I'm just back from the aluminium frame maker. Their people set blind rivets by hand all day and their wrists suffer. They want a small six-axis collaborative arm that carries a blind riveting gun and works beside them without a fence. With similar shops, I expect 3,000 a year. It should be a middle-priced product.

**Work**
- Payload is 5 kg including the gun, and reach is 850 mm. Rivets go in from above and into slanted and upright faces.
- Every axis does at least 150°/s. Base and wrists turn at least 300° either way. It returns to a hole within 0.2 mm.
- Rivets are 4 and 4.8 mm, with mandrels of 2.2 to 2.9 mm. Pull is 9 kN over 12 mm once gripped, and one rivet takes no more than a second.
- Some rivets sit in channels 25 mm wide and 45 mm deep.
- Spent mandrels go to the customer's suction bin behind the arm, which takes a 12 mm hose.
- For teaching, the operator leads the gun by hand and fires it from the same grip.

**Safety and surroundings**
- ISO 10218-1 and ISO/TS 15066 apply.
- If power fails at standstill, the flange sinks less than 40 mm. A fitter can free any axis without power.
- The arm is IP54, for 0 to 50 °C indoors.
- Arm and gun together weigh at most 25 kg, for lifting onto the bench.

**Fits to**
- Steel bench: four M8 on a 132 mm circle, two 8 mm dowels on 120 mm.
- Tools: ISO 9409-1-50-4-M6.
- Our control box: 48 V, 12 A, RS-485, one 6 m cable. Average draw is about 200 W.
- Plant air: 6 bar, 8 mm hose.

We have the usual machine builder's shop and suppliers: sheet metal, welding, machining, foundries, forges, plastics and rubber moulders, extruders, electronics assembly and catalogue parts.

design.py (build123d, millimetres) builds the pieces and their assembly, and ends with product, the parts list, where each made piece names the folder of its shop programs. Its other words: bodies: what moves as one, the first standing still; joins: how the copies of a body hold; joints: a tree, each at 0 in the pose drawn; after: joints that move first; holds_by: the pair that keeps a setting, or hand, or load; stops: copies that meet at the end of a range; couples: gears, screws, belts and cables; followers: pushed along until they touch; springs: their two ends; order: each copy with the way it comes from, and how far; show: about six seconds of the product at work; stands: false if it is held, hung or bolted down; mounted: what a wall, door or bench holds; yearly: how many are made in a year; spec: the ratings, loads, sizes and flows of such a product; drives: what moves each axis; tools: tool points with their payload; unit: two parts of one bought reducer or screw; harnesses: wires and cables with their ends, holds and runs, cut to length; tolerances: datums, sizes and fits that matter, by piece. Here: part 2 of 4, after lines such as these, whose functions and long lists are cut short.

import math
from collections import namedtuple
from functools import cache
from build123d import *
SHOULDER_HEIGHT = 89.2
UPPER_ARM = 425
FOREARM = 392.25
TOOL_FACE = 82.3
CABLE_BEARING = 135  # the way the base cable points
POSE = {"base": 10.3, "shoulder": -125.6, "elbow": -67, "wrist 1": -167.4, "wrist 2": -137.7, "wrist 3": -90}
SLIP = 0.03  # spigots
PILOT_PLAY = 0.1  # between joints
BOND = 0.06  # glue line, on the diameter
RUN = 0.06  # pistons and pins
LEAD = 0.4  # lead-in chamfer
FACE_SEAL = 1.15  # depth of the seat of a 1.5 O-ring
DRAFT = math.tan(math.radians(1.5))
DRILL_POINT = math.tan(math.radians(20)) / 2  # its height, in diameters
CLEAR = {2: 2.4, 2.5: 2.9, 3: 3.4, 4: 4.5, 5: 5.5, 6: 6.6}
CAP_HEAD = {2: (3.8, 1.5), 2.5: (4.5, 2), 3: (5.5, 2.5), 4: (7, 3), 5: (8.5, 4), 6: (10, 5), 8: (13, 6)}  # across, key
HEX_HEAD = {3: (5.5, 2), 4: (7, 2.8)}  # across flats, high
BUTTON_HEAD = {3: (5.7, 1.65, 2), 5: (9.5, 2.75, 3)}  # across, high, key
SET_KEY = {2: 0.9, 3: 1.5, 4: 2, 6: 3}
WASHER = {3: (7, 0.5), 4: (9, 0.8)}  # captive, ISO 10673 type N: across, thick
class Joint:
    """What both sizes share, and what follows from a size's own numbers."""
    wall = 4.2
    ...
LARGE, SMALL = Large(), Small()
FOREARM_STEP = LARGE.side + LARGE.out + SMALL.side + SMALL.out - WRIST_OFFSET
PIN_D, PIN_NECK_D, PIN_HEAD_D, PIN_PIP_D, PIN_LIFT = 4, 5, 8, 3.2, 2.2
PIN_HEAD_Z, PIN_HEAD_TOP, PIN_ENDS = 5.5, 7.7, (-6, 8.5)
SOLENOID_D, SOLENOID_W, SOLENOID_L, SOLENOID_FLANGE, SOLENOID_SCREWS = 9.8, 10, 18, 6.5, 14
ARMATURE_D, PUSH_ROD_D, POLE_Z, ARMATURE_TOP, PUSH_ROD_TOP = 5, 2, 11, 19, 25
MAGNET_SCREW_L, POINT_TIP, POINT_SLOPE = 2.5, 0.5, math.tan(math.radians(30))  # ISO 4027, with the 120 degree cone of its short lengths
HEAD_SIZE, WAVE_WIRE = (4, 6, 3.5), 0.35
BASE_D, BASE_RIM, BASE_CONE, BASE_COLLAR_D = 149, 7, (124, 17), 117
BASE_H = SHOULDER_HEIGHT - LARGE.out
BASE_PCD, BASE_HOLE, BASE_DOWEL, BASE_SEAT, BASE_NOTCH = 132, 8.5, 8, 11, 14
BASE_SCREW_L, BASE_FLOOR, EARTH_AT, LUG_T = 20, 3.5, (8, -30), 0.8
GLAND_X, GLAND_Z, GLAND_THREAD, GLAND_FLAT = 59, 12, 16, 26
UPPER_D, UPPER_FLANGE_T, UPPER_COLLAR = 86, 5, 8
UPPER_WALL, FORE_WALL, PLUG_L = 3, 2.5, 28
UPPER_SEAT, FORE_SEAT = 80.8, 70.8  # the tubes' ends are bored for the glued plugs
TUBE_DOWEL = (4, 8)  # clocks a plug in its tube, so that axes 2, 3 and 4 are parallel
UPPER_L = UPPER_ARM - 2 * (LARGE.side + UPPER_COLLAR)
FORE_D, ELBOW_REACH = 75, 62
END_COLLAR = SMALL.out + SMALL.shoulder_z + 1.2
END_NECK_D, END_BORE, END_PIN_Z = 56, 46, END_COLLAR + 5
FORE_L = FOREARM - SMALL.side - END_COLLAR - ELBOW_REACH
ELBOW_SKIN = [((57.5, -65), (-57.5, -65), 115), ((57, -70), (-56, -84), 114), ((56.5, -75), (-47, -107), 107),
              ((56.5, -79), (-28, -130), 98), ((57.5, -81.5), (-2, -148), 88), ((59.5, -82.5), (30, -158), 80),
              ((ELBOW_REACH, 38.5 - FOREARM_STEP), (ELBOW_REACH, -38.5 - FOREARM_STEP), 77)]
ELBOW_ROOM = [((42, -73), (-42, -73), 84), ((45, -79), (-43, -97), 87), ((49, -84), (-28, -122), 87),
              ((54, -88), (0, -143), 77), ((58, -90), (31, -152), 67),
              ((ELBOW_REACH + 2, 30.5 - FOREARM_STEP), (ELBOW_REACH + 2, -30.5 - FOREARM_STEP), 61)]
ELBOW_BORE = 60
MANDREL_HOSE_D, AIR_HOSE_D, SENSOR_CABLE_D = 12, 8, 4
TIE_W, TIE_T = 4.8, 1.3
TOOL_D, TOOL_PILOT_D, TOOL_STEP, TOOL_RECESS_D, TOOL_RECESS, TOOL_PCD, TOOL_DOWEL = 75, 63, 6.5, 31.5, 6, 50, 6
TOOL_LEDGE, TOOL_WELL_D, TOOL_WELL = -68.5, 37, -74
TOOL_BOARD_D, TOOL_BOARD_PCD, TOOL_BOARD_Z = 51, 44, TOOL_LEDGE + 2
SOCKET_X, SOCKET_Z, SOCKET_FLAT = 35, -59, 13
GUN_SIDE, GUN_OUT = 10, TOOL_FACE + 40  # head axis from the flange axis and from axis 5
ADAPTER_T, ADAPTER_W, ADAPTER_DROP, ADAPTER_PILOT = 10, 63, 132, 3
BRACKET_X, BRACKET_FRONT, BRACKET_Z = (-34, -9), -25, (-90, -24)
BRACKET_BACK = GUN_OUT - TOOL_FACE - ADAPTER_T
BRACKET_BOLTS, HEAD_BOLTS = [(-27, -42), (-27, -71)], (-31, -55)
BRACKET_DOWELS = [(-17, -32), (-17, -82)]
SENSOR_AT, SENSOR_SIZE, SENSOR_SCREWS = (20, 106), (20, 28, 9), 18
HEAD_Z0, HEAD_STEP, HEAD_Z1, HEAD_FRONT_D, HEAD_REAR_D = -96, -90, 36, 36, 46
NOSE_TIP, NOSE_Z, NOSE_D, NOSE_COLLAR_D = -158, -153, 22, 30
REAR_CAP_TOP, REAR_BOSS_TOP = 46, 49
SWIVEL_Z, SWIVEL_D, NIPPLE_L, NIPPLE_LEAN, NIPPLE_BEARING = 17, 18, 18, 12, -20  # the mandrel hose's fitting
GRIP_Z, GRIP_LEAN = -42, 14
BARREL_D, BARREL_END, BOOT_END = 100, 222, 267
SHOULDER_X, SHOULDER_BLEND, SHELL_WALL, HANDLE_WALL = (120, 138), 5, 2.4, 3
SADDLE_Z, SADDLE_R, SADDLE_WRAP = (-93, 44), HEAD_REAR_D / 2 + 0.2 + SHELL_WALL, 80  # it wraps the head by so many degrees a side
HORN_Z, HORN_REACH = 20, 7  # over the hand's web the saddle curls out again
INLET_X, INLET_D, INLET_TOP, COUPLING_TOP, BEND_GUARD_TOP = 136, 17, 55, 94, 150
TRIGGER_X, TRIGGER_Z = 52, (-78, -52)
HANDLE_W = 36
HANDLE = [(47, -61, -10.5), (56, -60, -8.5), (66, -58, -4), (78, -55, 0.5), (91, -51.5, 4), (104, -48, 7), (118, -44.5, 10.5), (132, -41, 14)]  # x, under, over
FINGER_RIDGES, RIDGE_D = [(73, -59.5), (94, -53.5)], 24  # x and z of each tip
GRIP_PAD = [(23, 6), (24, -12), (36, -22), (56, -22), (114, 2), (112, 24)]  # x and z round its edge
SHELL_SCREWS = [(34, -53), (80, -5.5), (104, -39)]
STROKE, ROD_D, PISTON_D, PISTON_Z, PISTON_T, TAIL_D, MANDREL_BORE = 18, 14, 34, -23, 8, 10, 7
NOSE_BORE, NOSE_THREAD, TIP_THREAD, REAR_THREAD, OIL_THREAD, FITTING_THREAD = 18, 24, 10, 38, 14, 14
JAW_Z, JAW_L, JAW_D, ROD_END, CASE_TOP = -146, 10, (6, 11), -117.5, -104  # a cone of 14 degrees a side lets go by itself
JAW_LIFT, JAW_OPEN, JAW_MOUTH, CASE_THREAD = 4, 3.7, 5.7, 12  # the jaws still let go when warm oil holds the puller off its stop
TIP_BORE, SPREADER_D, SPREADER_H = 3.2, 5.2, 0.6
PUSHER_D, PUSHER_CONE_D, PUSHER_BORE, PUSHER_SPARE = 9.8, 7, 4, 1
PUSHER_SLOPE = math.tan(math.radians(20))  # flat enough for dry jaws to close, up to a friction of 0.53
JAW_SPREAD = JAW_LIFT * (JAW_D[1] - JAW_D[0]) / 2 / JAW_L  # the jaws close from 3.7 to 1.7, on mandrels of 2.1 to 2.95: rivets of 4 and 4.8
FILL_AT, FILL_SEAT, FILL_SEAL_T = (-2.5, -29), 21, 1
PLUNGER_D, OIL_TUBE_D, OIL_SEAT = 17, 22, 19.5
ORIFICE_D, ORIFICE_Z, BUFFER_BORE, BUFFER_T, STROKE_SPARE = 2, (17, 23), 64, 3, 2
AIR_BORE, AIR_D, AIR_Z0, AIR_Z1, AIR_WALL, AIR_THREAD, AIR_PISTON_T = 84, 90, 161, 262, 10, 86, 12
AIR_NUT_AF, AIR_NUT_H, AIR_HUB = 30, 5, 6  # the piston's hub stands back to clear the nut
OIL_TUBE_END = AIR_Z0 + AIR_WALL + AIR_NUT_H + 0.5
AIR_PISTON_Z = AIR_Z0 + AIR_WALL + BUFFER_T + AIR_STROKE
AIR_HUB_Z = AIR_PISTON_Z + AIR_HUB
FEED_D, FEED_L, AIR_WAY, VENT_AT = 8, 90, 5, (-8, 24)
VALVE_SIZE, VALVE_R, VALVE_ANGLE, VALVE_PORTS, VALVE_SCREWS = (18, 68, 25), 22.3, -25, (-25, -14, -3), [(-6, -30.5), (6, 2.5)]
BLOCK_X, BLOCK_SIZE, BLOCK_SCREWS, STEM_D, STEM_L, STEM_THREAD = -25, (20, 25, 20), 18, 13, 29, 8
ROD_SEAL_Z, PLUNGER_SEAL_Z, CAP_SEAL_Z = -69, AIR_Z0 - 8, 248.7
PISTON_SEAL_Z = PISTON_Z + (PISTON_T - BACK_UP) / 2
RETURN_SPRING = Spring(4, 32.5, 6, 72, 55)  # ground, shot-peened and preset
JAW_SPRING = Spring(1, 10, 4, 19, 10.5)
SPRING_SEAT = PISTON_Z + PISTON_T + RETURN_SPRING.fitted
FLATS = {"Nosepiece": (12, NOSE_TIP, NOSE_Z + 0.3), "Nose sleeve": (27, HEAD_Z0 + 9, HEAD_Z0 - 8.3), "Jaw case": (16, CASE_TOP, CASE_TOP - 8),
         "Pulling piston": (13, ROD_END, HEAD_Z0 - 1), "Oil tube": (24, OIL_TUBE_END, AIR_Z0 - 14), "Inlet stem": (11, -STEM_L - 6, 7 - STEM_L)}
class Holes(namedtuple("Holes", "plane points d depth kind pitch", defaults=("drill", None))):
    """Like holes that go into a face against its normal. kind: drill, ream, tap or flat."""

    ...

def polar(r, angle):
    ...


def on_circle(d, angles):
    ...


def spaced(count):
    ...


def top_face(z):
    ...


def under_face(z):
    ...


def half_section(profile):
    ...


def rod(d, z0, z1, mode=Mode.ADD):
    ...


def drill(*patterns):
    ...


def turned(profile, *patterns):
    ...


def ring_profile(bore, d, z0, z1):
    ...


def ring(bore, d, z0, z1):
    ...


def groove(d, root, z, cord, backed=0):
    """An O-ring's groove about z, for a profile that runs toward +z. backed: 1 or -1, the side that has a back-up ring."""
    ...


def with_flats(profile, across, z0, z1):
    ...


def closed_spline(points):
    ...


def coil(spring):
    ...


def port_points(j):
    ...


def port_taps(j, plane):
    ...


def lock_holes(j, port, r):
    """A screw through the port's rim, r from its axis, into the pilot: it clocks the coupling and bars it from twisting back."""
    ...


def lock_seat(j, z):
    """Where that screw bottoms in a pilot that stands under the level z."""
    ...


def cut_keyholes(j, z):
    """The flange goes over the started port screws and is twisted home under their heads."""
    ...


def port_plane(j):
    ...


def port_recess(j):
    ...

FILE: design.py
def stator(j):
    with BuildPart() as wound:
        revolve(half_section(ring_profile(j.gap_d + 3.5, j.stator_d - 4.5, j.stack_z0 - j.winding_h, j.stack_z1 + j.winding_h)), Axis.Z)
        chamfer(wound.edges().filter_by(GeomType.CIRCLE), 1.5)
        with PolarLocations(j.stator_d / 2, 12, j.lead_angle + 15):  # twelve coils
            Box(j.stator_d / 2, 1.5, 2 * j.r, mode=Mode.SUBTRACT)
        revolve(half_section(ring_profile(j.gap_d, j.stator_d - BOND, j.stack_z0, j.stack_z1)), Axis.Z)
    return wound.part


def rotor(j):
    with BuildPart() as magnets:
        revolve(half_section(ring_profile(j.rotor_bore, j.gap_d - 1, j.stack_z0, j.stack_z1)), Axis.Z)
        with PolarLocations(j.gap_d / 2, 10):  # ten poles
            Box(4, 1.2, 2 * j.r, mode=Mode.SUBTRACT)
    return magnets.part


def ball_track(j, play):
    return [(j.race_d + play, j.bearing_w / 2 - 1), (j.race_d + play - 1, j.bearing_w / 2), (j.race_d + play, j.bearing_w / 2 + 1)]


def bearing_inner_ring(j):
    return turned([(j.shaft_d, 0, 0.2), (j.race_d, 0), *ball_track(j, 0), (j.race_d, j.bearing_w), (j.shaft_d, j.bearing_w, 0.2)])


def bearing_outer_ring(j):
    return turned([(j.bearing_d, 0, 0.3), (j.race_d + 0.1, 0), *ball_track(j, 0.1), (j.race_d + 0.1, j.bearing_w), (j.bearing_d, j.bearing_w, 0.3)])


def lip_seal(bore, d, w):
    return turned([(bore + 1, 0), (d, 0), (d, w), (d - 1.6, w), (d - 1.6, 1), (bore + 2.4, 1), (bore + 1.6, w), (bore, w), (bore, w - 1)])


def nested_wave_spring(j):
    """Four turns of one flat wire. They are drawn flat, spread over the fitted height."""
    pitch = (j.wave_h + 0.1 - WAVE_WIRE) / 3
    with BuildPart() as spring:
        for turn in range(4):
            add(ring(j.tail_d + 0.4, j.tail_d + 7, -turn * pitch - WAVE_WIRE, -turn * pitch))
        with Locations((j.tail_d / 2 + 2, 0)):  # where each turn goes over into the next
            rod(2, -j.wave_h, 0)
    return spring.part


def circlip(j):
    with BuildPart() as clip:
        revolve(half_section(ring_profile(j.clip_d, j.tail_d + 5, 0, j.clip_t)), Axis.Z, 335)
    return clip.part


SOLENOID_TAPS = Holes(top_face(Joint.spacer_h), [(0, s * SOLENOID_SCREWS / 2) for s in (-1, 1)], 2, 4.5, "tap")


def make_brake_solenoid():
    """A push solenoid: its coil draws the armature down onto the pole, and the push rod passes through that pole."""
    with BuildPart() as frame:
        with BuildSketch(SOLENOID_TAPS.plane):
            SlotOverall(SOLENOID_L, SOLENOID_W, rotation=90)
        extrude(amount=-SOLENOID_FLANGE)
        rod(SOLENOID_D, PIN_ENDS[1], Joint.spacer_h)
        rod(ARMATURE_D + 0.2, POLE_Z, ARMATURE_TOP, Mode.SUBTRACT)
        rod(PUSH_ROD_D + RUN, PIN_ENDS[1], Joint.spacer_h, Mode.SUBTRACT)
        drill(SOLENOID_TAPS)
    return frame.part


def make_solenoid_plunger():
    """A soft iron armature on a brass rod, whose tail stands above the board: a finger on it frees the brake."""
    with BuildPart() as plunger:
        rod(PUSH_ROD_D, PIN_ENDS[1], PUSH_ROD_TOP)
        rod(ARMATURE_D, POLE_Z + PIN_LIFT, ARMATURE_TOP)
    return plunger.part


def make_read_head():
    with BuildPart() as head:
        Box(*HEAD_SIZE, align=(Align.CENTER, Align.CENTER, Align.MAX))
    return head.part


# ======== Standard parts
def hexagon(across, z0, z1, mode=Mode.ADD):
    with BuildSketch(top_face(z0)) as flats:
        RegularPolygon(across / 2, 6, major_radius=False)
    extrude(flats.sketch, z1 - z0, mode=mode)


def shank(d, length):
    return [(0, -length), (d, -length, 0.12 * d), (d, 0)]


@cache
def cap_screw(d, length):
    head, key = CAP_HEAD[d]
    with BuildPart() as screw:
        revolve(half_section([*shank(d, length), (head, 0), (head, d, 0.1 * d), (0, d)]), Axis.Z)
        hexagon(key, 0.45 * d, d, Mode.SUBTRACT)
    return screw.part


@cache
def hex_screw(d, length):
    """With its captive washer."""
    across, thick = WASHER[d]
    with BuildPart() as screw:
        revolve(half_section([*shank(d, length - thick), (across, 0), (across, thick), (0, thick)]), Axis.Z)
        hexagon(HEX_HEAD[d][0], thick, thick + HEX_HEAD[d][1])
    return screw.part


def button_screw(d, length):
    head, high, key = BUTTON_HEAD[d]
    with BuildPart() as screw:
        revolve(half_section([*shank(d, length), (head, 0), (head, 0.15 * high), (0.9 * head, 0.45 * high), (0.7 * head, 0.8 * high), (0.45 * head, high), (0, high)]), Axis.Z)
        hexagon(key, 0.35 * high, high, Mode.SUBTRACT)
    return screw.part


@cache
def set_screw(d, length):
    with BuildPart() as screw:
        revolve(half_section([*shank(d, length), (0, 0)]), Axis.Z)
        hexagon(SET_KEY[d], -d / 2, 0, Mode.SUBTRACT)
    return screw.part


def pointed_screw(d, length):
    with BuildPart() as screw:
        revolve(half_section([(0, -length), (POINT_TIP, -length), (d, POINT_SLOPE * (d - POINT_TIP) / 2 - length), (d, 0), (0, 0)]), Axis.Z)
        hexagon(SET_KEY[d], -d / 2, 0, Mode.SUBTRACT)
    return screw.part


@cache
def dowel(d, length):
    return turned([(0, 0), (d, 0, 0.1 * d), (d, length, 0.1 * d), (0, length)])


def make_shell_screw():
    with BuildPart() as screw:
        revolve(half_section([(0, -13), (0.6, -13), (2.9, -10.7), (2.9, 0), (5.5, 0), (5.5, 1.4), (3.6, 2.4), (0, 2.4)]), Axis.Z)
        hexagon(2, 1.1, 2.4, Mode.SUBTRACT)
    return screw.part


def spacer(length):
    """M3 hexagon spacer, a stud below and a thread above."""
    with BuildPart() as post:
        hexagon(5, 0, length)
        rod(3, -6, 0)
        rod(3, length - 6, length, Mode.SUBTRACT)
    return post.part


def o_ring(bore, cord):
    with BuildPart() as seal:
        Torus((bore + cord) / 2, cord / 2)
    return seal.part


def make_cable_gland():
    with BuildPart() as gland:
        revolve(half_section([(0, -8), (GLAND_THREAD, -8), (GLAND_THREAD, 0), (15.2, 0), (15.2, 5.5), (21.2, 5.5), (21.2, 19), (15.2, 25), (0, 25)]), Axis.Z)
        hexagon(19, 0, 3.5)
        rod(9, -8, 25, Mode.SUBTRACT)
    return gland.part


# ======== Base
def base_profile():
    return [(0, 0), (BASE_D, 0, 0.5), (BASE_D, BASE_RIM), BASE_CONE, (BASE_CONE[0], BASE_CONE[1] + 2), (BASE_COLLAR_D, BASE_CONE[1] + 4),
            (BASE_COLLAR_D, BASE_H, LEAD), (LARGE.pilot_d, BASE_H, LEAD), (LARGE.pilot_d, BASE_FLOOR), (0, BASE_FLOOR)]


BASE_HOLES = {"port": port_taps(LARGE, top_face(BASE_H)), **lock_holes(LARGE, top_face(BASE_H), BASE_CONE[0] / 2),
              "earth": Holes(top_face(BASE_FLOOR), [EARTH_AT], 3, BASE_FLOOR, "tap"),
              "bolts": Holes(top_face(BASE_SEAT), on_circle(BASE_PCD, spaced(4)), BASE_HOLE, BASE_SEAT),
              "dowels": Holes(under_face(0), on_circle(BASE_PCD - 12, (90, 270)), BASE_DOWEL, 8, "ream"),
              "gland": Holes(Plane.YZ.offset(GLAND_X), [(0, GLAND_Z)], GLAND_THREAD, 12, "tap", 1.5)}
BASE_NOTCH_RUN = (16, -20)  # each bolt's seat runs out sideways through the cone


def make_base_flange():
    with BuildPart() as base:
        revolve(half_section(base_profile()), Axis.Z)
        with BuildSketch(top_face(BASE_SEAT)):
            with PolarLocations(BASE_PCD / 2, 4, 45):
                SlotCenterPoint(Vector(BASE_NOTCH_RUN) / 2, (0, 0), BASE_NOTCH)
        extrude(amount=BASE_H, mode=Mode.SUBTRACT)
        with BuildSketch():
            with Locations((GLAND_X, 0)):
                Rectangle(GLAND_FLAT, GLAND_FLAT, align=(Align.MIN, Align.CENTER))
        extrude(amount=BASE_H, mode=Mode.SUBTRACT)
        drill(*BASE_HOLES.values())
    return base.part


# ======== Upper arm and forearm
def arm_tube_profile(d, wall, seat, length):
    bore, depth = d - 2 * wall, PLUG_L + 1
    return [(seat, 0, LEAD), (d, 0), (d, length), (seat, length, LEAD), (seat, length - depth), (bore, length - depth - 1), (bore, depth + 1), (seat, depth)]


def dowel_holes(d, *levels):
    return Holes(Plane.YZ.offset(d / 2), [(0, z) for z in levels], TUBE_DOWEL[0], 6, "ream")


UPPER_TUBE = arm_tube_profile(UPPER_D, UPPER_WALL, UPPER_SEAT, UPPER_L)
UPPER_TUBE_DOWELS = dowel_holes(UPPER_D, PLUG_L / 2, UPPER_L - PLUG_L / 2)


def make_upper_arm_tube():
    return turned(UPPER_TUBE, UPPER_TUBE_DOWELS)


def tube_flange_profile():
    j, plug, top = LARGE, UPPER_SEAT - 2 * BOND, UPPER_COLLAR + PLUG_L
    return [(plug - 5, -j.pilot_h, 1), (j.pilot_d - PILOT_PLAY, -j.pilot_h, LEAD), (j.pilot_d - PILOT_PLAY, 0), (2 * j.port_r, 0, 0.3), (2 * j.port_r, UPPER_FLANGE_T, 1),
            (UPPER_D + 6, UPPER_FLANGE_T), (UPPER_D + 2, UPPER_FLANGE_T + 1), (UPPER_D, UPPER_COLLAR), (plug, UPPER_COLLAR), (plug, top, 0.8), (plug - 5, top, 0.5)]


TUBE_FLANGE_HOLES = {"screws": Holes(under_face(0), port_points(LARGE), CLEAR[LARGE.screw], UPPER_FLANGE_T), "lock": lock_seat(LARGE, 0),
                     "dowel": dowel_holes(UPPER_SEAT, UPPER_COLLAR + PLUG_L / 2)}


def make_tube_flange():
    return turned(tube_flange_profile(), *TUBE_FLANGE_HOLES.values())


def bend_loft(rows):
    sections = []
    for inner, outer, width in rows:
        a, b = Vector(inner[0], 0, inner[1]), Vector(outer[0], 0, outer[1])
        sections.append(closed_spline([(a + b) / 2 + (a - b) * along + Vector(0, width * across, 0) for along, across in on_circle(1, range(0, 360, 15))]))
    return Solid.make_loft(sections)


ELBOW_MOUTH = Plane((ELBOW_REACH, 0, -FOREARM_STEP), x_dir=(0, 1, 0), z_dir=(1, 0, 0))
ELBOW_HOLES = {"port": port_taps(LARGE, top_face(-LARGE.out)), **lock_holes(LARGE, top_face(-LARGE.out), LARGE.r),
               "dowel": Holes(top_face(FORE_SEAT / 2 - FOREARM_STEP), [(ELBOW_REACH + PLUG_L / 2, 0)], TUBE_DOWEL[0], 6, "ream")}
FORE_PLUG_D = FORE_SEAT - 2 * BOND


def make_elbow_casting():
    with BuildPart() as elbow:
        add(bend_loft(ELBOW_SKIN))
        with Locations(ELBOW_MOUTH):
            add(turned([(0, 0), (FORE_PLUG_D, 0), (FORE_PLUG_D, PLUG_L, 0.8), (0, PLUG_L)]))
            rod(ELBOW_BORE, 0, PLUG_L, Mode.SUBTRACT)
        add(bend_loft(ELBOW_ROOM), mode=Mode.SUBTRACT)
        with Locations(top_face(-LARGE.out)):
            add(port_recess(LARGE), mode=Mode.SUBTRACT)
        drill(*ELBOW_HOLES.values())
    return elbow.part


FORE_TUBE = arm_tube_profile(FORE_D, FORE_WALL, FORE_SEAT, FORE_L)
FORE_TUBE_DOWEL = dowel_holes(FORE_D, FORE_L - PLUG_L / 2)
FORE_TUBE_HOLE = Holes(Plane.YZ.offset(FORE_D / 2), [(0, END_PIN_Z - END_COLLAR)], 3.1, FORE_WALL + 0.5)
FORE_END_TAP = Holes(Plane.YZ.offset(FORE_PLUG_D / 2), [(0, END_PIN_Z)], 3, 4, "tap")


def make_forearm_tube():
    return turned(FORE_TUBE, FORE_TUBE_HOLE, FORE_TUBE_DOWEL)


def forearm_end_profile():
    j, top = SMALL, END_COLLAR + PLUG_L
    rim, (step, skirt, shoulder) = 2 * j.r - 1, (j.out + z for z in (j.step_z, j.skirt_z, j.shoulder_z))
    return [(END_BORE, -j.pilot_h, 1), (j.pilot_d - PILOT_PLAY, -j.pilot_h, LEAD), (j.pilot_d - PILOT_PLAY, 0), (rim, 0, 0.3), (rim, step), (j.spigot_d, step),
            (j.spigot_d, j.flange_t), (END_NECK_D, j.flange_t), (END_NECK_D, skirt), (j.spigot_d, skirt), (j.spigot_d, shoulder), (rim, shoulder),
            (rim, END_COLLAR), (FORE_PLUG_D, END_COLLAR),
            (FORE_PLUG_D, top, 0.8), (FORE_PLUG_D - 6, top, 0.5), (FORE_PLUG_D - 6, END_COLLAR + 2.5), (END_BORE, END_COLLAR + 2.5, 1)]


def make_forearm_end():
    with BuildPart() as end:
        revolve(half_section(forearm_end_profile()), Axis.Z)
        cut_keyholes(SMALL, 0)
        drill(FORE_END_TAP, lock_seat(SMALL, 0))
    return end.part


def hose_tie(tube_d, room):
    """A cable tie round an arm tube, with so much room for the hose that lies on it."""
    hose = Vector((tube_d + room) / 2, 0)
    spread = math.degrees(math.acos((tube_d - room) / (tube_d + room)))
    touches = [(Vector(), tube_d, -spread), (hose, room, -spread), (hose, room, spread), (Vector(), tube_d, spread)]
    with BuildPart() as tie:
        with BuildSketch():
            for strap, mode in ((TIE_T, Mode.ADD), (0, Mode.SUBTRACT)):
                Circle(tube_d / 2 + strap, mode=mode)
                with Locations(hose):
                    Circle(room / 2 + strap, mode=mode)
                Polygon(*(centre + Vector(polar(d / 2 + strap - 0.01, a)) for centre, d, a in touches), align=None, mode=mode)
        extrude(amount=TIE_W / 2, both=True)
        with PolarLocations(tube_d / 2 + 0.5, 1, spread + 15):  # its head
            Box(5, 6, TIE_W + 3, align=(Align.MIN, Align.CENTER, Align.CENTER))
    return tie.part


def tie_places(end, ties):
    return [end * Rot(0, 0, angle) * Pos(0, 0, z) for angle, z in ties]


# ======== Tool flange
def tool_flange_profile():
    face, step, back = -TOOL_FACE, TOOL_STEP - TOOL_FACE, -SMALL.out
    return [(0, face + TOOL_RECESS), (TOOL_RECESS_D, face + TOOL_RECESS), (TOOL_RECESS_D, face, 0.5), (TOOL_PILOT_D, face, 0.8), (TOOL_PILOT_D, step),
            (TOOL_D, step, 1.5), (TOOL_D, back, 0.3), (SMALL.pilot_d, back, LEAD), (SMALL.pilot_d, TOOL_LEDGE), (TOOL_WELL_D, TOOL_LEDGE),
            (TOOL_WELL_D, TOOL_WELL), (0, TOOL_WELL)]


TOOL_HOLES = {"port": port_taps(SMALL, top_face(-SMALL.out)), **lock_holes(SMALL, top_face(-SMALL.out), TOOL_D / 2),
              "board": Holes(top_face(TOOL_LEDGE), on_circle(TOOL_BOARD_PCD, (90, 270)), 3, 8, "tap"),
              "tool": Holes(under_face(-TOOL_FACE), on_circle(TOOL_PCD, spaced(4)), 6, 9, "tap"),
              "dowel": Holes(under_face(-TOOL_FACE), on_circle(TOOL_PCD, [0]), TOOL_DOWEL, 7, "ream"),
              "socket": Holes(Plane.YZ.offset(SOCKET_X), [(0, SOCKET_Z)], 8, 9, "tap", 0.5)}


def make_tool_flange():
    with BuildPart() as flange:
        revolve(half_section(tool_flange_profile()), Axis.Z)
        with Locations((SOCKET_X, 0, SOCKET_Z)):
            Box(10, TOOL_D, SOCKET_FLAT, align=(Align.MIN, Align.CENTER, Align.CENTER), mode=Mode.SUBTRACT)
        drill(*TOOL_HOLES.values())
    return flange.part


TOOL_BOARD_HOLES = Holes(top_face(Joint.board_t), TOOL_HOLES["board"].points, 3.2, Joint.board_t)


def make_tool_board():
    return turned(ring_profile(0, TOOL_BOARD_D, 0, Joint.board_t), TOOL_BOARD_HOLES)


def make_tool_socket():
    with BuildPart() as socket:
        rod(8, -7, 8)
        hexagon(10, 0, 2.5)
    return socket.part


def make_tool_plug():
    return turned([(8.1, 2.5), (10, 2.5), (10, 12), (9, 12), (9, 20), (6, 26), (0, 26), (0, 8), (8.1, 8)])


# ======== Adapter
ADAPTER_FRONT = -TOOL_FACE - ADAPTER_T
ADAPTER_HOLES = {"tool": Holes(under_face(ADAPTER_FRONT), on_circle(TOOL_PCD, spaced(4)), CLEAR[6], ADAPTER_T),
                 "heads": Holes(under_face(ADAPTER_FRONT), on_circle(TOOL_PCD, spaced(4)), 10.5, 5.5, "flat"),
                 "dowel": Holes(top_face(-TOOL_FACE), on_circle(TOOL_PCD, [0]), TOOL_DOWEL, 6.5, "ream"),
                 "bracket": Holes(top_face(-TOOL_FACE), [(x + GUN_SIDE, -z) for x, z in BRACKET_BOLTS], 5, ADAPTER_T, "tap"),
                 "bracket dowels": Holes(top_face(-TOOL_FACE), [(x + GUN_SIDE, -z) for x, z in BRACKET_DOWELS], TOOL_DOWEL, ADAPTER_T, "ream"),
                 "sensor": Holes(top_face(-TOOL_FACE), [(SENSOR_AT[0], SENSOR_AT[1] + s * SENSOR_SCREWS / 2) for s in (-1, 1)], 3, ADAPTER_T, "tap")}


def adapter_outline():
    with BuildSketch(top_face(ADAPTER_FRONT)) as outline:
        Circle(ADAPTER_W / 2)
        Rectangle(ADAPTER_W, ADAPTER_DROP, align=(Align.CENTER, Align.MIN))
        fillet(outline.vertices().group_by(Axis.Y)[-1], 4)
    return outline.sketch


def make_adapter_plate():
    with BuildPart() as plate:
        extrude(adapter_outline(), ADAPTER_T)
        pilot, top = TOOL_RECESS_D - SLIP, ADAPTER_PILOT - TOOL_FACE
        revolve(half_section([(0, -TOOL_FACE), (pilot, -TOOL_FACE), (pilot, top, LEAD), (0, top)]), Axis.Z)
        drill(*ADAPTER_HOLES.values())
    return plate.part


BRACKET_SIDE = Plane((BRACKET_X[0], 0, 0), x_dir=(0, -1, 0), z_dir=(-1, 0, 0))
BRACKET_HOLES = {"plate": Holes(Plane.XZ.offset(-BRACKET_FRONT), BRACKET_BOLTS, CLEAR[5], BRACKET_BACK - BRACKET_FRONT),
                 "plate heads": Holes(Plane.XZ.offset(-BRACKET_FRONT), BRACKET_BOLTS, 9.5, 4.5, "flat"),
                 "dowels": Holes(Plane.ZX.offset(BRACKET_BACK), [(z, x) for x, z in BRACKET_DOWELS], TOOL_DOWEL + SLIP, 6.5, "ream"),
                 "gun": Holes(BRACKET_SIDE, [(0, z) for z in HEAD_BOLTS], CLEAR[5], 17),
                 "gun heads": Holes(BRACKET_SIDE, [(0, z) for z in HEAD_BOLTS], 9.5, 5, "flat")}


def make_gun_bracket():
    with BuildPart() as bracket:
        with BuildSketch(top_face(BRACKET_Z[0])):
            with Locations((BRACKET_X[0], BRACKET_FRONT)):
                Rectangle(BRACKET_X[1] - BRACKET_X[0], BRACKET_BACK - BRACKET_FRONT, align=Align.MIN)
            Circle(HEAD_REAR_D / 2, mode=Mode.SUBTRACT)
        extrude(amount=BRACKET_Z[1] - BRACKET_Z[0])
        drill(*BRACKET_HOLES.values())
    return bracket.part


def make_work_sensor():
    with BuildPart() as sensor:
        with BuildSketch():
            RectangleRounded(*SENSOR_SIZE[:2], 2)
            with GridLocations(0, SENSOR_SCREWS, 1, 2):
                Circle(CLEAR[3] / 2, mode=Mode.SUBTRACT)
        extrude(amount=SENSOR_SIZE[2])
    return sensor.part


# ======== Gun head
GRIP_AXIS = Pos(0, 0, GRIP_Z) * Rot(0, 90 - GRIP_LEAN, 0)
HEAD_HOLES = {"bracket": Holes(BRACKET_SIDE.offset(BRACKET_X[0] + HEAD_REAR_D / 2), [(0, z) for z in HEAD_BOLTS], 5, 9.2, "tap"),
              "seat": Holes(Plane(GRIP_AXIS).offset(OIL_SEAT + 8), [(0, 0)], OIL_TUBE_D + 1, 8, "flat"),
              "seal": Holes(Plane(GRIP_AXIS).offset(OIL_SEAT), [(0, 0)], OIL_THREAD + 4, FACE_SEAL, "flat"),
              "oil": Holes(Plane(GRIP_AXIS).offset(OIL_SEAT), [(0, 0)], OIL_THREAD, 11.5, "tap", 1),
              "fill seat": Holes(Plane.XZ.offset(HEAD_REAR_D / 2), [FILL_AT], 10.5, HEAD_REAR_D / 2 - FILL_SEAT, "flat"),
              "fill": Holes(Plane.XZ.offset(FILL_SEAT), [FILL_AT], 5, 8.5, "tap"),
              "bleed": Holes(Plane.XZ.offset(FILL_SEAT), [FILL_AT], 2.5, FILL_SEAT - ROD_D / 2)}
# The oil's sliding seals: the diameter that they seal, the groove's root, level, cord, and the side away from the oil
ROD_GLAND, PISTON_GLAND, PLUNGER_GLAND = (ROD_D, ROD_D + 3.3, ROD_SEAL_Z, 2, -1), (PISTON_D - RUN, PISTON_D - 4, PISTON_SEAL_Z, 2.5, 1), (PLUNGER_D, PLUNGER_D + 3.3, PLUNGER_SEAL_Z, 2, 1)


def gun_head_profile():
    oil_d = ROD_D + 2
    return [(NOSE_THREAD, HEAD_Z0), (HEAD_FRONT_D, HEAD_Z0, 2), (HEAD_FRONT_D, HEAD_STEP), (HEAD_REAR_D, HEAD_STEP, 3), (HEAD_REAR_D, HEAD_Z1),
            (REAR_THREAD, HEAD_Z1), (REAR_THREAD, HEAD_Z1 - 13), (PISTON_D, HEAD_Z1 - 13, 0.8), (PISTON_D, PISTON_Z), (oil_d, PISTON_Z),
            (oil_d, GRIP_Z - 8), (ROD_D, GRIP_Z - 8), *groove(*ROD_GLAND)[::-1], (ROD_D, CASE_TOP + STROKE + 3),
            (NOSE_THREAD, CASE_TOP + STROKE + 3)]


def make_gun_head():
    return turned(gun_head_profile(), *HEAD_HOLES.values())


def pulling_piston_profile(stock=0):
    """Its tail runs in the hose fitting, so a spent mandrel meets no step on its way."""
    rod_d, d, back = ROD_D - RUN + stock, PISTON_D - RUN, PISTON_Z + PISTON_T
    pilot, stop, end = RETURN_SPRING.outer - 2 * RETURN_SPRING.wire - 0.5, SPRING_SEAT - STROKE - STROKE_SPARE, SPRING_SEAT + 3
    return [(MANDREL_BORE, ROD_END), (CASE_THREAD, ROD_END), (CASE_THREAD, CASE_TOP), (rod_d, CASE_TOP, 0.5 + stock / 2), (rod_d, PISTON_Z), (d, PISTON_Z, 0.5),
            *groove(*PISTON_GLAND), (d, back, 0.5), (pilot, back), (pilot, back + 3, 0.5), (ROD_D + 4, back + 3), (ROD_D + 4, stop),
            (TAIL_D - 0.4, stop), (TAIL_D - 0.4, end, 0.5), (MANDREL_BORE, end)]


def make_pulling_piston():
    return with_flats(pulling_piston_profile(), *FLATS["Pulling piston"])


def rear_cap_profile():
    pocket, rim = RETURN_SPRING.outer + 0.8, HEAD_Z1 - 10
    return [(pocket, rim, LEAD), (REAR_THREAD, rim), (REAR_THREAD, HEAD_Z1), (HEAD_REAR_D, HEAD_Z1, 0.5), (HEAD_REAR_D, REAR_CAP_TOP, 1),
            (24, REAR_CAP_TOP), (20, REAR_BOSS_TOP), (FITTING_THREAD, REAR_BOSS_TOP), (FITTING_THREAD, SPRING_SEAT), (pocket, SPRING_SEAT)]


REAR_CAP_PINS = Holes(top_face(REAR_CAP_TOP), on_circle(REAR_THREAD - 1, (0, 180)), 4, 4)  # for a pin spanner


def make_rear_cap():
    return turned(rear_cap_profile(), REAR_CAP_PINS)


def make_return_spring():
    return coil(RETURN_SPRING)


def jaw_case_profile():
    return [(JAW_D[0], JAW_Z), (NOSE_BORE - 0.5, JAW_Z, 2), (NOSE_BORE - 0.5, CASE_TOP, 0.5), (CASE_THREAD, CASE_TOP), (CASE_THREAD, ROD_END - 2),
            (JAW_D[1], ROD_END - 2), (JAW_D[1], JAW_Z + JAW_L)]


def make_jaw_case():
    return with_flats(jaw_case_profile(), *FLATS["Jaw case"])


JAW_TOP, JAW_BACK_D = JAW_Z + JAW_L, JAW_D[1] - 2 * JAW_SPREAD - 0.1
JAW_BACK = [(JAW_D[0], JAW_Z), (JAW_BACK_D, JAW_Z + JAW_L * (JAW_BACK_D - JAW_D[0]) / (JAW_D[1] - JAW_D[0])), (JAW_BACK_D, JAW_TOP)]


def jaw_bore():
    """The teeth, between the seats of the nosepiece and of the mandrel tube."""
    first, last = JAW_Z + (JAW_MOUTH - JAW_OPEN) / 2, JAW_TOP - PUSHER_SLOPE * (PUSHER_CONE_D - JAW_OPEN) / 2
    teeth = [(JAW_OPEN + 0.6 * (k % 2), first + (last - first) * k / 12) for k in range(13)]
    return Pos(0, -JAW_SPREAD) * turned([(0, JAW_Z), (JAW_MOUTH, JAW_Z), *teeth, (PUSHER_CONE_D, JAW_TOP), (0, JAW_TOP)])


def make_rivet_jaw(stock=0):
    """One of two half cones. At rest the nosepiece and the mandrel tube spread them; as the case draws back, their teeth bite."""
    with BuildPart() as jaw:
        revolve(half_section([(0, JAW_Z), *((d + stock, z) for d, z in JAW_BACK), (0, JAW_TOP)]), Axis.Z, 180)
        add(jaw_bore(), mode=Mode.SUBTRACT)
    return jaw.part


def mandrel_tube_profile():
    """Its head pushes the jaws into their cone; spent mandrels leave through it."""
    z0, seat, stop = JAW_TOP + JAW_LIFT, ROD_END - JAW_SPRING.fitted, ROD_END - PUSHER_SPARE
    return [(PUSHER_BORE, z0 - PUSHER_SLOPE * (PUSHER_CONE_D - PUSHER_BORE) / 2), (PUSHER_CONE_D, z0), (PUSHER_D, z0), (PUSHER_D, seat), (7.8, seat), (7.8, stop),
            (MANDREL_BORE - 0.2, stop), (MANDREL_BORE - 0.2, ROD_END + 13, 0.3), (PUSHER_BORE, ROD_END + 13)]


def make_mandrel_tube():
    return turned(mandrel_tube_profile())


def make_jaw_spring():
    return coil(JAW_SPRING)


def nose_sleeve_profile():
    return [(TIP_THREAD, NOSE_Z), (NOSE_D - 5, NOSE_Z), (NOSE_D, NOSE_Z + 6), (NOSE_D, HEAD_Z0 - 8), (NOSE_COLLAR_D, HEAD_Z0 - 8, 1.5), (NOSE_COLLAR_D, HEAD_Z0, 0.5),
            (NOSE_THREAD, HEAD_Z0), (NOSE_THREAD, HEAD_Z0 + 9), (NOSE_BORE, HEAD_Z0 + 9, 0.5), (NOSE_BORE, NOSE_Z + 6), (TIP_THREAD, NOSE_Z + 6)]


def make_nose_sleeve():
    return with_flats(nose_sleeve_profile(), *FLATS["Nose sleeve"])


def nosepiece_profile():
    """Its spigot reaches into the jaw case, and lifts the jaws out of their cone."""
    jaws = JAW_Z + JAW_LIFT + (JAW_MOUTH - SPREADER_D) / 2
    return [(TIP_BORE, NOSE_TIP), (9, NOSE_TIP), (14, NOSE_TIP + 2), (14, NOSE_Z), (TIP_THREAD, NOSE_Z), (TIP_THREAD, JAW_Z - 1), (SPREADER_D, JAW_Z - 1),
            (SPREADER_D, jaws), (SPREADER_D - 2 * SPREADER_H, jaws + SPREADER_H), (TIP_BORE, jaws + SPREADER_H)]


def make_nosepiece():
    return with_flats(nosepiece_profile(), *FLATS["Nosepiece"])

NIPPLE = Pos(0, 0, SWIVEL_Z) * Rot(0, 0, NIPPLE_BEARING) * Rot(0, NIPPLE_LEAN, 0)


def make_mandrel_hose_fitting():
    """Its nipple turns and tilts on a ball, and so takes the twist out of the hose. Drawn in one."""
    with BuildPart() as fitting:
        rod(FITTING_THREAD, -8, SWIVEL_Z)
        hexagon(17, 0, 7)
        with Locations(NIPPLE):
            Sphere(SWIVEL_D / 2)
            add(turned([(0, 0), (15, 0), (15, NIPPLE_L, 1), (0, NIPPLE_L)]))
            add(turned([(0, -3), (TAIL_D + 1, -3), (MANDREL_BORE, NIPPLE_L), (0, NIPPLE_L)]), mode=Mode.SUBTRACT)
        rod(TAIL_D, -8, SWIVEL_Z, Mode.SUBTRACT)
    return fitting.part


# ======== Air motor, along the handle
def oil_tube_profile():
    return [(8, OIL_SEAT - 10), (OIL_THREAD, OIL_SEAT - 10), (OIL_THREAD, OIL_SEAT), (OIL_TUBE_D, OIL_SEAT, 0.5), (OIL_TUBE_D, AIR_Z0 - 14), (OIL_TUBE_D + 4, AIR_Z0 - 12),
            (OIL_TUBE_D + 4, AIR_Z0), (OIL_TUBE_D, AIR_Z0), (OIL_TUBE_D, OIL_TUBE_END), (PLUNGER_D, OIL_TUBE_END, 0.5), *groove(*PLUNGER_GLAND)[::-1],
            *((d, ORIFICE_Z[1] + DRILL_POINT * d) for d in (PLUNGER_D, ORIFICE_D)), *((d, ORIFICE_Z[0] - DRILL_POINT * d) for d in (ORIFICE_D, 8))]


def make_oil_tube():
    return with_flats(oil_tube_profile(), *FLATS["Oil tube"])


def make_cylinder_nut():
    """The air cylinder is turned on the oil tube until its valve lies in the shell; this nut then clamps it to the tube's collar."""
    with BuildPart() as nut:
        hexagon(AIR_NUT_AF, 0, AIR_NUT_H)
        rod(OIL_TUBE_D, 0, AIR_NUT_H, Mode.SUBTRACT)
    return nut.part


def air_cylinder_profile():
    return [(OIL_TUBE_D + PILOT_PLAY, AIR_Z0), (AIR_D, AIR_Z0, 1), (AIR_D, AIR_Z1), (AIR_THREAD, AIR_Z1), (AIR_THREAD, AIR_Z1 - 11), (AIR_BORE, AIR_Z1 - 11, 0.5),
            (AIR_BORE, AIR_Z0 + AIR_WALL), (OIL_TUBE_D + PILOT_PLAY, AIR_Z0 + AIR_WALL)]


VALVE = Rot(0, 0, VALVE_ANGLE) * Pos(VALVE_R, 0, AIR_Z0)
SUPPLY_AT, FEED_AT, EXHAUST_AT, *VALVE_TAPS = [tuple((VALVE * Pos(x, y)).position)[:2] for x, y in (*((0, y) for y in VALVE_PORTS), *VALVE_SCREWS)]
# A gallery in the floor takes the air from the inlet block to the valve; it is drilled from outside and plugged
GALLERY, GALLERY_L = Plane((BLOCK_X, 0, AIR_Z0 + AIR_WALL / 2), x_dir=(0, 0, 1), z_dir=Vector(SUPPLY_AT) - Vector(BLOCK_X, 0)), 57


def floor_holes(places, *size):
    return Holes(under_face(AIR_Z0), [(x, -y) for x, y in places], *size)


AIR_HOLES = {"inlet and supply": floor_holes([(BLOCK_X, 0), SUPPLY_AT], AIR_WAY, AIR_WALL - 2.2, "flat"),
             "seal": floor_holes([(BLOCK_X, 0)], 9.5, FACE_SEAL, "flat"),
             "feed": floor_holes([FEED_AT], FEED_D + 0.1, AIR_WALL),
             "vent": floor_holes([VENT_AT], FEED_D + 0.1, AIR_WALL),
             "exhaust": floor_holes([EXHAUST_AT], AIR_WAY, AIR_WALL),
             "valve": floor_holes(VALVE_TAPS, 3, 6, "tap"),
             "block": floor_holes([(BLOCK_X, s * BLOCK_SCREWS / 2) for s in (-1, 1)], 3, 6, "tap")}
GALLERY_HOLES = {"spot face": Holes(GALLERY.offset(GALLERY_L + 6), [(0, 0)], 7, 6, "flat"),
                 "plug": Holes(GALLERY.offset(GALLERY_L), [(0, 0)], 6, 7.5, "tap"),
                 "gallery": Holes(GALLERY.offset(GALLERY_L), [(0, 0)], AIR_WAY, GALLERY_L)}


def make_air_cylinder():
    return turned(air_cylinder_profile(), *AIR_HOLES.values(), *GALLERY_HOLES.values())


def make_piston_buffer():
    return ring(BUFFER_BORE, AIR_BORE - 1, 0, BUFFER_T)


def air_piston_profile():
    d, back, recess = AIR_BORE - 0.2, AIR_PISTON_Z + AIR_PISTON_T, AIR_NUT_AF + 6
    return [(10, AIR_HUB_Z), (recess, AIR_HUB_Z), (recess, AIR_PISTON_Z), (d, AIR_PISTON_Z, 0.5), *groove(d, AIR_BORE - 5.3, AIR_PISTON_Z + AIR_PISTON_T / 2, 3),
            (d, back, 0.5), (recess, back), (recess - 2 * AIR_HUB, back + AIR_HUB), (10, back + AIR_HUB)]


AIR_PISTON_HOLES = [Holes(top_face(AIR_PISTON_Z + AIR_PISTON_T), [FEED_AT], FEED_D + 0.5, AIR_PISTON_T),
                    Holes(top_face(AIR_PISTON_Z + AIR_PISTON_T), [FEED_AT], FEED_D + 6, 3, "flat")]


def make_air_piston():
    return turned(air_piston_profile(), *AIR_PISTON_HOLES)


def oil_plunger_profile(stock=0):
    d, tip, end = PLUNGER_D - RUN + stock, PLUNGER_SEAL_Z - 8, AIR_HUB_Z + AIR_PISTON_T - 0.5
    return [(0, tip), (d, tip, 1 + stock / 2), (d, AIR_HUB_Z), (10, AIR_HUB_Z), (10, end), (0, end)]


def make_oil_plunger():
    return turned(oil_plunger_profile())


def make_feed_pipe():
    """Takes the valve's air through the piston to its far side."""
    return ring(FEED_D - 2, FEED_D, 0, FEED_L)


def cylinder_cap_profile():
    """A cup whose rim stops the piston."""
    d, stop, floor = AIR_BORE - 0.1, AIR_PISTON_Z + AIR_PISTON_T, AIR_Z1 - 4
    return [(0, floor), (AIR_BORE - 8, floor), (AIR_BORE - 8, stop), (d, stop, 0.3), *groove(d, AIR_BORE - 3.2, CAP_SEAL_Z, 2), (d, AIR_Z1 - 9),
            (AIR_THREAD, AIR_Z1 - 9), (AIR_THREAD, AIR_Z1), (AIR_D, AIR_Z1), (AIR_D, AIR_Z1 + 2, 0.5), (0, AIR_Z1 + 2)]


CYLINDER_CAP_PINS = Holes(top_face(AIR_Z1 + 2), on_circle(60, (0, 180)), 4, 3)  # for a pin spanner


def make_cylinder_cap():
    return turned(cylinder_cap_profile(), CYLINDER_CAP_PINS)


def boot_outside():
    with BuildPart() as boot:
        revolve(half_section([(0, BARREL_END), (BARREL_D + 1.5, BARREL_END), (BARREL_D, BOOT_END), (0, BOOT_END)]), Axis.Z)
        fillet(boot.edges().sort_by(Axis.Z)[-1], 5)
        for side in (89, 269):  # a seam along each side
            seam = [(AIR_D, BARREL_END), (BARREL_D + 2.7, BARREL_END), (BARREL_D + 1.4, BOOT_END - 7), (BARREL_D - 1, BOOT_END - 4.5), (AIR_D, BOOT_END - 4.5)]
            revolve(half_section(seam).rotate(Axis.Z, side), Axis.Z, 2)
    return boot.part


def boot_inside():
    return turned([(0, BARREL_END), (AIR_D - 1.8, BARREL_END), (AIR_D - 2.6, AIR_Z1 + 2), (0, AIR_Z1 + 2)])


def make_gun_boot():
    with BuildPart() as boot:
        add(boot_outside())
        add(boot_inside(), mode=Mode.SUBTRACT)
    return boot.part


INLET_AXIS = GRIP_AXIS.inverse() * Pos(INLET_X, 0, INLET_TOP)


BLOCK_HOLES = {"outlet": Holes(top_face(AIR_Z0), [(BLOCK_X, 0)], AIR_WAY, BLOCK_SIZE[2] - 5),
               "screws": Holes(top_face(AIR_Z0), AIR_HOLES["block"].points, CLEAR[3], BLOCK_SIZE[2]),
               "seat": Holes(Plane(INLET_AXIS).offset(5 - STEM_L), [(0, 0)], STEM_D + 1, 5, "flat"),
               "stem": Holes(Plane(INLET_AXIS).offset(-STEM_L), [(0, 0)], STEM_THREAD, 6.5, "tap", 1)}


def make_inlet_block():
    with BuildPart() as block:
        with Locations((BLOCK_X, 0, AIR_Z0)):
            Box(*BLOCK_SIZE, align=(Align.CENTER, Align.CENTER, Align.MAX))
        drill(*BLOCK_HOLES.values())
    return block.part


def inlet_stem_profile():
    return [(AIR_WAY, -STEM_L - 6), (STEM_THREAD, -STEM_L - 6), (STEM_THREAD, -STEM_L), (STEM_D, -STEM_L, LEAD), (STEM_D, 0, 0.3), (10, 0), (10, -10), (AIR_WAY, -10)]


def make_inlet_stem():
    return with_flats(inlet_stem_profile(), *FLATS["Inlet stem"])


def make_control_valve():
    """Its ports lie in its foot, ringed by its own gasket; the pilot's coil fills one end."""
    wide, long, high = VALVE_SIZE
    with BuildPart() as valve:
        Box(wide - 2, long, high - 2, align=(Align.CENTER, Align.CENTER, Align.MAX))
        with Locations((0, -long / 2)):
            Box(wide, 40, high, align=(Align.CENTER, Align.MIN, Align.MAX))
        drill(Holes(top_face(0), [(0, y) for y in VALVE_PORTS], AIR_WAY, high / 2), Holes(top_face(0), VALVE_SCREWS, CLEAR[3], high))
        with Locations(Plane.ZX), Locations((-high / 2, 0)):  # the spool's bore
            rod(AIR_WAY + 2, VALVE_PORTS[0] - 3, VALVE_PORTS[-1] + 3, Mode.SUBTRACT)
    return valve.part


def make_air_coupling():
    top = COUPLING_TOP - INLET_TOP
    with BuildPart() as coupling:
        revolve(half_section([(0, -6), (10, -6), (10, 0), (12, 0), (12, 8), (15, 8), (15, 22), (17, 22), (17, 30), (14, 30), (14, top, 1), (0, top)]), Axis.Z)
        hexagon(14, 0, 6)
        rod(5, -6, top, Mode.SUBTRACT)
    return coupling.part


def make_bend_guard():
    """A tapered sleeve over the coupling's nut: it keeps the air hose from kinking there."""
    seat, nut = COUPLING_TOP - 8, 14
    return turned([(nut - 0.1, seat, LEAD), (nut + 3, seat), (nut + 3, COUPLING_TOP + 1), (AIR_HOSE_D + 4, COUPLING_TOP + 6), (AIR_HOSE_D + 1.5, BEND_GUARD_TOP),
                   (AIR_HOSE_D, BEND_GUARD_TOP), (AIR_HOSE_D, COUPLING_TOP), (nut - 0.1, COUPLING_TOP)])


def make_trigger():
    """A push switch whose waist is caught between the shells."""
    tip, top = TRIGGER_Z
    return turned([(0, tip), (9, tip, 1.5), (13, tip + 9), (13, top - 11), (10, top - 11), (10, top - 3), (13, top - 3), (13, top), (0, top)])


# ======== Gun shells
def handle_line(angle, inset):
    """One line of the skin: from the saddle's edge along the head, through the web's sweep, and down the handle."""
    across, up = polar(1, angle)
    (z0, z1), squared = SADDLE_Z, (across ** 8 + up ** 8) ** (-1 / 8)
    wrap = across * math.degrees(math.asin(HANDLE_W / 2 / SADDLE_R))
    # Unrolled from the head: height over the saddle, degrees round it, z
    edge = Vector(0, squared * across * (SADDLE_WRAP - 2 * inset), (z0 + z1) / 2 + squared * up * ((z1 - z0) / 2 - inset))
    waist, *grip = (Vector(x - SADDLE_R, wrap, (under + over + up * (over - under)) / 2) for x, under, over in HANDLE)
    crease = Vector(0, wrap, waist.Z - 1)
    web = Edge.make_bezier(edge, edge + (crease - edge) * (0.72 - 0.18 * up), crease + Vector(1 + up, 0, 0), waist)
    line = [*(web @ (k / 9) for k in range(10)), *grip]
    return [Vector(*polar(SADDLE_R, p.Y), p.Z) + Vector(p.X, 0, 0) for p in line]


def horned(p):
    return p + Vector(HORN_REACH * (max(p.Z - HORN_Z, 0) / (SADDLE_Z[1] - HORN_Z) * p.X / math.hypot(p.X, p.Y)) ** 2, 0, 0)


def handle(inset):
    """Saddle, web and handle in one skin, or a surface so far inside it."""
    lines = []
    for angle in range(-90, 270, 5):
        line, before, beyond = (handle_line(angle + turn, inset) for turn in (0, -1, 1))
        normals = [(beyond[k] - before[k]).cross(line[min(k + 1, len(line) - 1)] - line[max(k - 1, 0)]).normalized() for k in range(len(line))]
        lines.append([horned(p - normal * inset) for p, normal in zip(line, normals)])
    rings = [closed_spline(list(ring_points)) for ring_points in zip(*lines)]
    root = closed_spline([Vector(0, 0.1 * line[0].Y, line[0].Z + DRAFT * max(line[0].Z, 0)) for line in lines])
    end = closed_spline([Vector(SHOULDER_X[1], line[-1].Y, line[-1].Z) for line in lines])
    rims = [Face.make_surface_from_curves(a.edge(), b.edge()) for a, b in ((root, rings[0]), (rings[-1], end))]
    return Solid(Shell([Face(root), *rims, *Shell.make_loft(rings).faces(), Face(end)]))


def barrel(inset):
    """Round the air cylinder; its shoulder stands parallel to the head."""
    (x0, x1), r, lean = SHOULDER_X, BARREL_D / 2 - inset, math.radians(GRIP_LEAN)
    rows = [(x0 + inset, 12), *((x1 - (12 - inset) * math.cos(a), r - (12 - inset) * (1 - math.sin(a))) for a in map(math.radians, (15, 30, 45, 60, 75, 90))), (BOOT_END, r)]
    sections = [Wire([Edge.make_ellipse(half / math.cos(lean), half, Plane((x, 0, GRIP_Z + x * math.tan(lean)), x_dir=(0, 0, 1), z_dir=(1, 0, 0)))]) for x, half in rows]
    return Solid.make_loft(sections, ruled=True)


def gun_body(barrel_inset, handle_inset):
    """Barrel and handle, blended at the shoulder."""
    with BuildPart() as body:
        add(barrel(barrel_inset))
        split(bisect_by=Plane(GRIP_AXIS).offset(BARREL_END - barrel_inset), keep=Keep.BOTTOM)
        add(handle(handle_inset))
        fillet([edge for edge in body.edges() if SHOULDER_X[0] < (edge @ 0.5).X and edge.bounding_box().size.Y < HANDLE_W + 2
                and edge.bounding_box().size.Z > HANDLE_W / 2 and edge.bounding_box().max.X < SHOULDER_X[1]], SHOULDER_BLEND + barrel_inset)
    return body.part


def shell_screw_places(side):
    return [Pos(x, 0, z) * Rot(-90 * side, 0, 0) for x, z in SHELL_SCREWS]


RIDGE_PLACES = [Pos(x, 0, z) * Rot(0, 90 - GRIP_LEAN, 0) * Pos(-RIDGE_D / 2, 0, 0) for x, z in FINGER_RIDGES]
LEAD_HOLE = Pos(90, 0, -38) * Rot(-90, 0, 0)  # the tool cable enters the rear shell
LEAD_BOSS = (10, 17.5)
EXHAUST = [Pos(108, 0, z) * Rot(-90, 0, 0) for z in (-10, -18, -26)]  # lets the valve's spent air out


@cache
def shell_outside():
    with BuildPart() as outside:
        add(gun_body(0, 0))
        with BuildPart():  # the pad for the palm
            add(handle(-0.6))
            with BuildSketch(Plane.XZ):
                Polygon(*GRIP_PAD, align=None)
            extrude(amount=25, both=True, taper=5, mode=Mode.INTERSECT)
        with Locations(*RIDGE_PLACES):
            add(turned([(0, -9), (RIDGE_D - 7, -9), (RIDGE_D - 5, -4), (RIDGE_D, -1), (RIDGE_D, 1), (RIDGE_D - 5, 4), (RIDGE_D - 7, 9), (0, 9)]))
        with Locations((INLET_X, 0, 0)):
            rod(INLET_D, 15, INLET_TOP - 0.5)
        with Locations((TRIGGER_X, 0, TRIGGER_Z[1])):
            rod(15, -10.9, -5)
        with Locations(LEAD_HOLE):
            Cone(5.9, 5.3, LEAD_BOSS[1], align=(Align.CENTER, Align.CENTER, Align.MIN))
    return outside.part


@cache
def shell_room():
    (z0, z1), seat_d = SADDLE_Z, 2 * (SADDLE_R - SHELL_WALL)
    with BuildPart() as room:
        add(gun_body(SHELL_WALL, HANDLE_WALL))
        with Locations(GRIP_AXIS):
            rod(AIR_D, BARREL_END - 5, BARREL_END + 5)
        with Locations(*RIDGE_PLACES):
            add(turned([(0, -4.5), (RIDGE_D - 14, -4.5), (RIDGE_D - 6, -0.6), (RIDGE_D - 6, 0.6), (RIDGE_D - 14, 4.5), (0, 4.5)]))
        add(turned([(0, z0 - 15), (seat_d, z0 - 0.5), (seat_d, z1 + 1), (0, z1 + 15)]))  # the head's seat; on its cones the mould shuts off
        with Locations((INLET_X, 0, 0)):
            rod(STEM_D + 0.4, 10, INLET_TOP + 5)
        with Locations((TRIGGER_X, 0, TRIGGER_Z[1])):
            with Locations((0, 0, -7)):
                Box(15, 40, 7.8, mode=Mode.SUBTRACT)
            rod(10.1, -16, 0)
    return room.part


@cache
def shell_inside(side):
    with BuildPart() as inside:
        add(shell_room())
        with Locations(*shell_screw_places(side)):
            Cone(3.2 if side < 0 else 4.8, 3.7 if side < 0 else 5.3, 20, align=(Align.CENTER, Align.CENTER, Align.MIN), mode=Mode.SUBTRACT)
        with Locations(LEAD_HOLE * Pos(0, 0, LEAD_BOSS[0])):
            Cone(5, 5.3, 10, align=(Align.CENTER, Align.CENTER, Align.MIN), mode=Mode.SUBTRACT)
    return inside.part


def shell_bores(side):
    """Pilot holes in the front shell; screw wells, the cable's hole and the exhaust in the rear one."""
    with BuildPart() as bores:
        with Locations(*shell_screw_places(side)):
            add(turned([(0, 0), (2.4, 0), (2.2, 9.5), (0, 9.5)] if side < 0 else [(0, 0), (3.2, 0), (3.3, 4), (6.2, 4), (7, 22), (0, 22)]))
        if side > 0:
            with Locations(LEAD_HOLE):
                add(turned([(0, LEAD_BOSS[0]), (6, LEAD_BOSS[0]), (6.8, 22), (0, 22)]))
            with Locations(*EXHAUST):
                add(turned([(0, 13), (4.5, 13), (5.8, 22), (0, 22)]))
    return bores.part


def gun_shell(side):
    with BuildPart() as shell:
        add(shell_outside())
        add(shell_inside(side), mode=Mode.SUBTRACT)
        split(bisect_by=Plane.XZ, keep=Keep.TOP if side < 0 else Keep.BOTTOM)
        add(shell_bores(side), mode=Mode.SUBTRACT)
    return shell.part


def make_cable_grommet():
    z0, z1 = LEAD_BOSS
    return turned([(3.6, z0 - 1.5), (6, z0 - 1.5), (7.4, z0), (6.2, z0), (6.7, z1), (9, z1), (9, z1 + 2, 0.5), (3.6, z1 + 2)])


def make_front_shell():
    return gun_shell(-1)


def make_rear_shell():
    return gun_shell(1)


# ======== Frames, in the working pose: each joint's housing, and what its output flange is bolted to
AXES = list(POSE)
TABLE = Pos(0, 0, BASE_SCREW_L - BASE_SEAT)  # the base's screws go so far into its steel top
BASE = TABLE * Rot(0, 0, CABLE_BEARING)
NEXT_WRIST = (Pos(SMALL.side + SMALL.out, 0, 0) * Rot(0, 90, 0)).inverse()
OUT_1 = BASE * Pos(0, 0, SHOULDER_HEIGHT)
CASE_1 = OUT_1 * Rot(0, 0, POSE["base"])
OUT_2 = CASE_1 * Pos(LARGE.side + LARGE.out, 0, 0) * Rot(0, 90, 0)
CASE_2 = OUT_2 * Rot(0, 0, POSE["shoulder"] - 90)
CASE_3 = CASE_2 * Pos(UPPER_ARM, 0, 0) * Rot(0, 0, 180)
OUT_3 = CASE_3 * Rot(0, 0, POSE["elbow"] + 180)
CASE_4 = OUT_3 * Pos(FOREARM, 0, -FOREARM_STEP) * Rot(0, 180, 0)
OUT_4 = CASE_4 * Rot(0, 0, 90 - POSE["wrist 1"])
CASE_5 = OUT_4 * NEXT_WRIST
OUT_5 = CASE_5 * Rot(0, 0, 180 - POSE["wrist 2"])
CASE_6 = OUT_5 * NEXT_WRIST
TOOL = CASE_6 * Rot(0, 0, -POSE["wrist 3"])
CASES = [CASE_1, CASE_2, CASE_3, CASE_4, CASE_5, CASE_6]
OUTPUTS = [OUT_1, OUT_2, OUT_3, OUT_4, OUT_5, TOOL]
UPPER_ENDS = [case * port_plane(LARGE).location for case in (CASE_2, CASE_3)]
FORE_END = CASE_4 * port_plane(SMALL).location
GUN = TOOL * Pos(GUN_SIDE, 0, -GUN_OUT) * Rot(90, 0, 0)
GRIP = GUN * GRIP_AXIS
FITTING = GUN * Pos(0, 0, REAR_BOSS_TOP)
JAWS = {"jaw 1": GUN * Rot(0, 0, 90), "jaw 2": GUN * Rot(0, 0, 270)}
SOCKET = TOOL * Pos(SOCKET_X, 0, SOCKET_Z) * Rot(0, 90, 0) * Rot(0, 0, 30)
GLAND = BASE * Pos(GLAND_X, 0, GLAND_Z) * Rot(0, 90, 0) * Rot(0, 0, 30)
SENSOR = TOOL * Pos(*SENSOR_AT, -TOOL_FACE)
# The faces of the bolted couplings, from the base outward
COUPLINGS = {LARGE: [*(out * Pos(0, 0, -LARGE.out) for out in OUTPUTS[:2]), *UPPER_ENDS, OUT_3 * Pos(0, 0, -LARGE.out)],
             SMALL: [FORE_END, *(out * Pos(0, 0, -SMALL.out) for out in OUTPUTS[3:])]}
LOCKS = {j: [face * lock_seat(j, 0).plane.location * Pos(0, 0, j.lock_screw_l - j.lock_in) for face in faces] for j, faces in COUPLINGS.items()}

LINKS = ["base", "shoulder", "upper arm", "forearm", "wrist 1", "wrist 2", "tool"]
CASE_LINK = ["shoulder", "upper arm", "upper arm", "forearm", "wrist 1", "wrist 2"]
OUTPUT_LINK = ["base", "shoulder", "forearm", "wrist 1", "wrist 2", "tool"]


def screws_in(holes, lift=0):
    """Places for the screws of a hole pattern, their heads so far above its face."""
    return [holes.plane.location * Pos(x, y, lift) for x, y in holes.points]


TUBE_DOWELS = [tube * place for tube, holes in ((UPPER_ENDS[0] * Pos(0, 0, UPPER_COLLAR), UPPER_TUBE_DOWELS), (FORE_END * Pos(0, 0, END_COLLAR), FORE_TUBE_DOWEL))
               for place in screws_in(holes, -TUBE_DOWEL[1])]
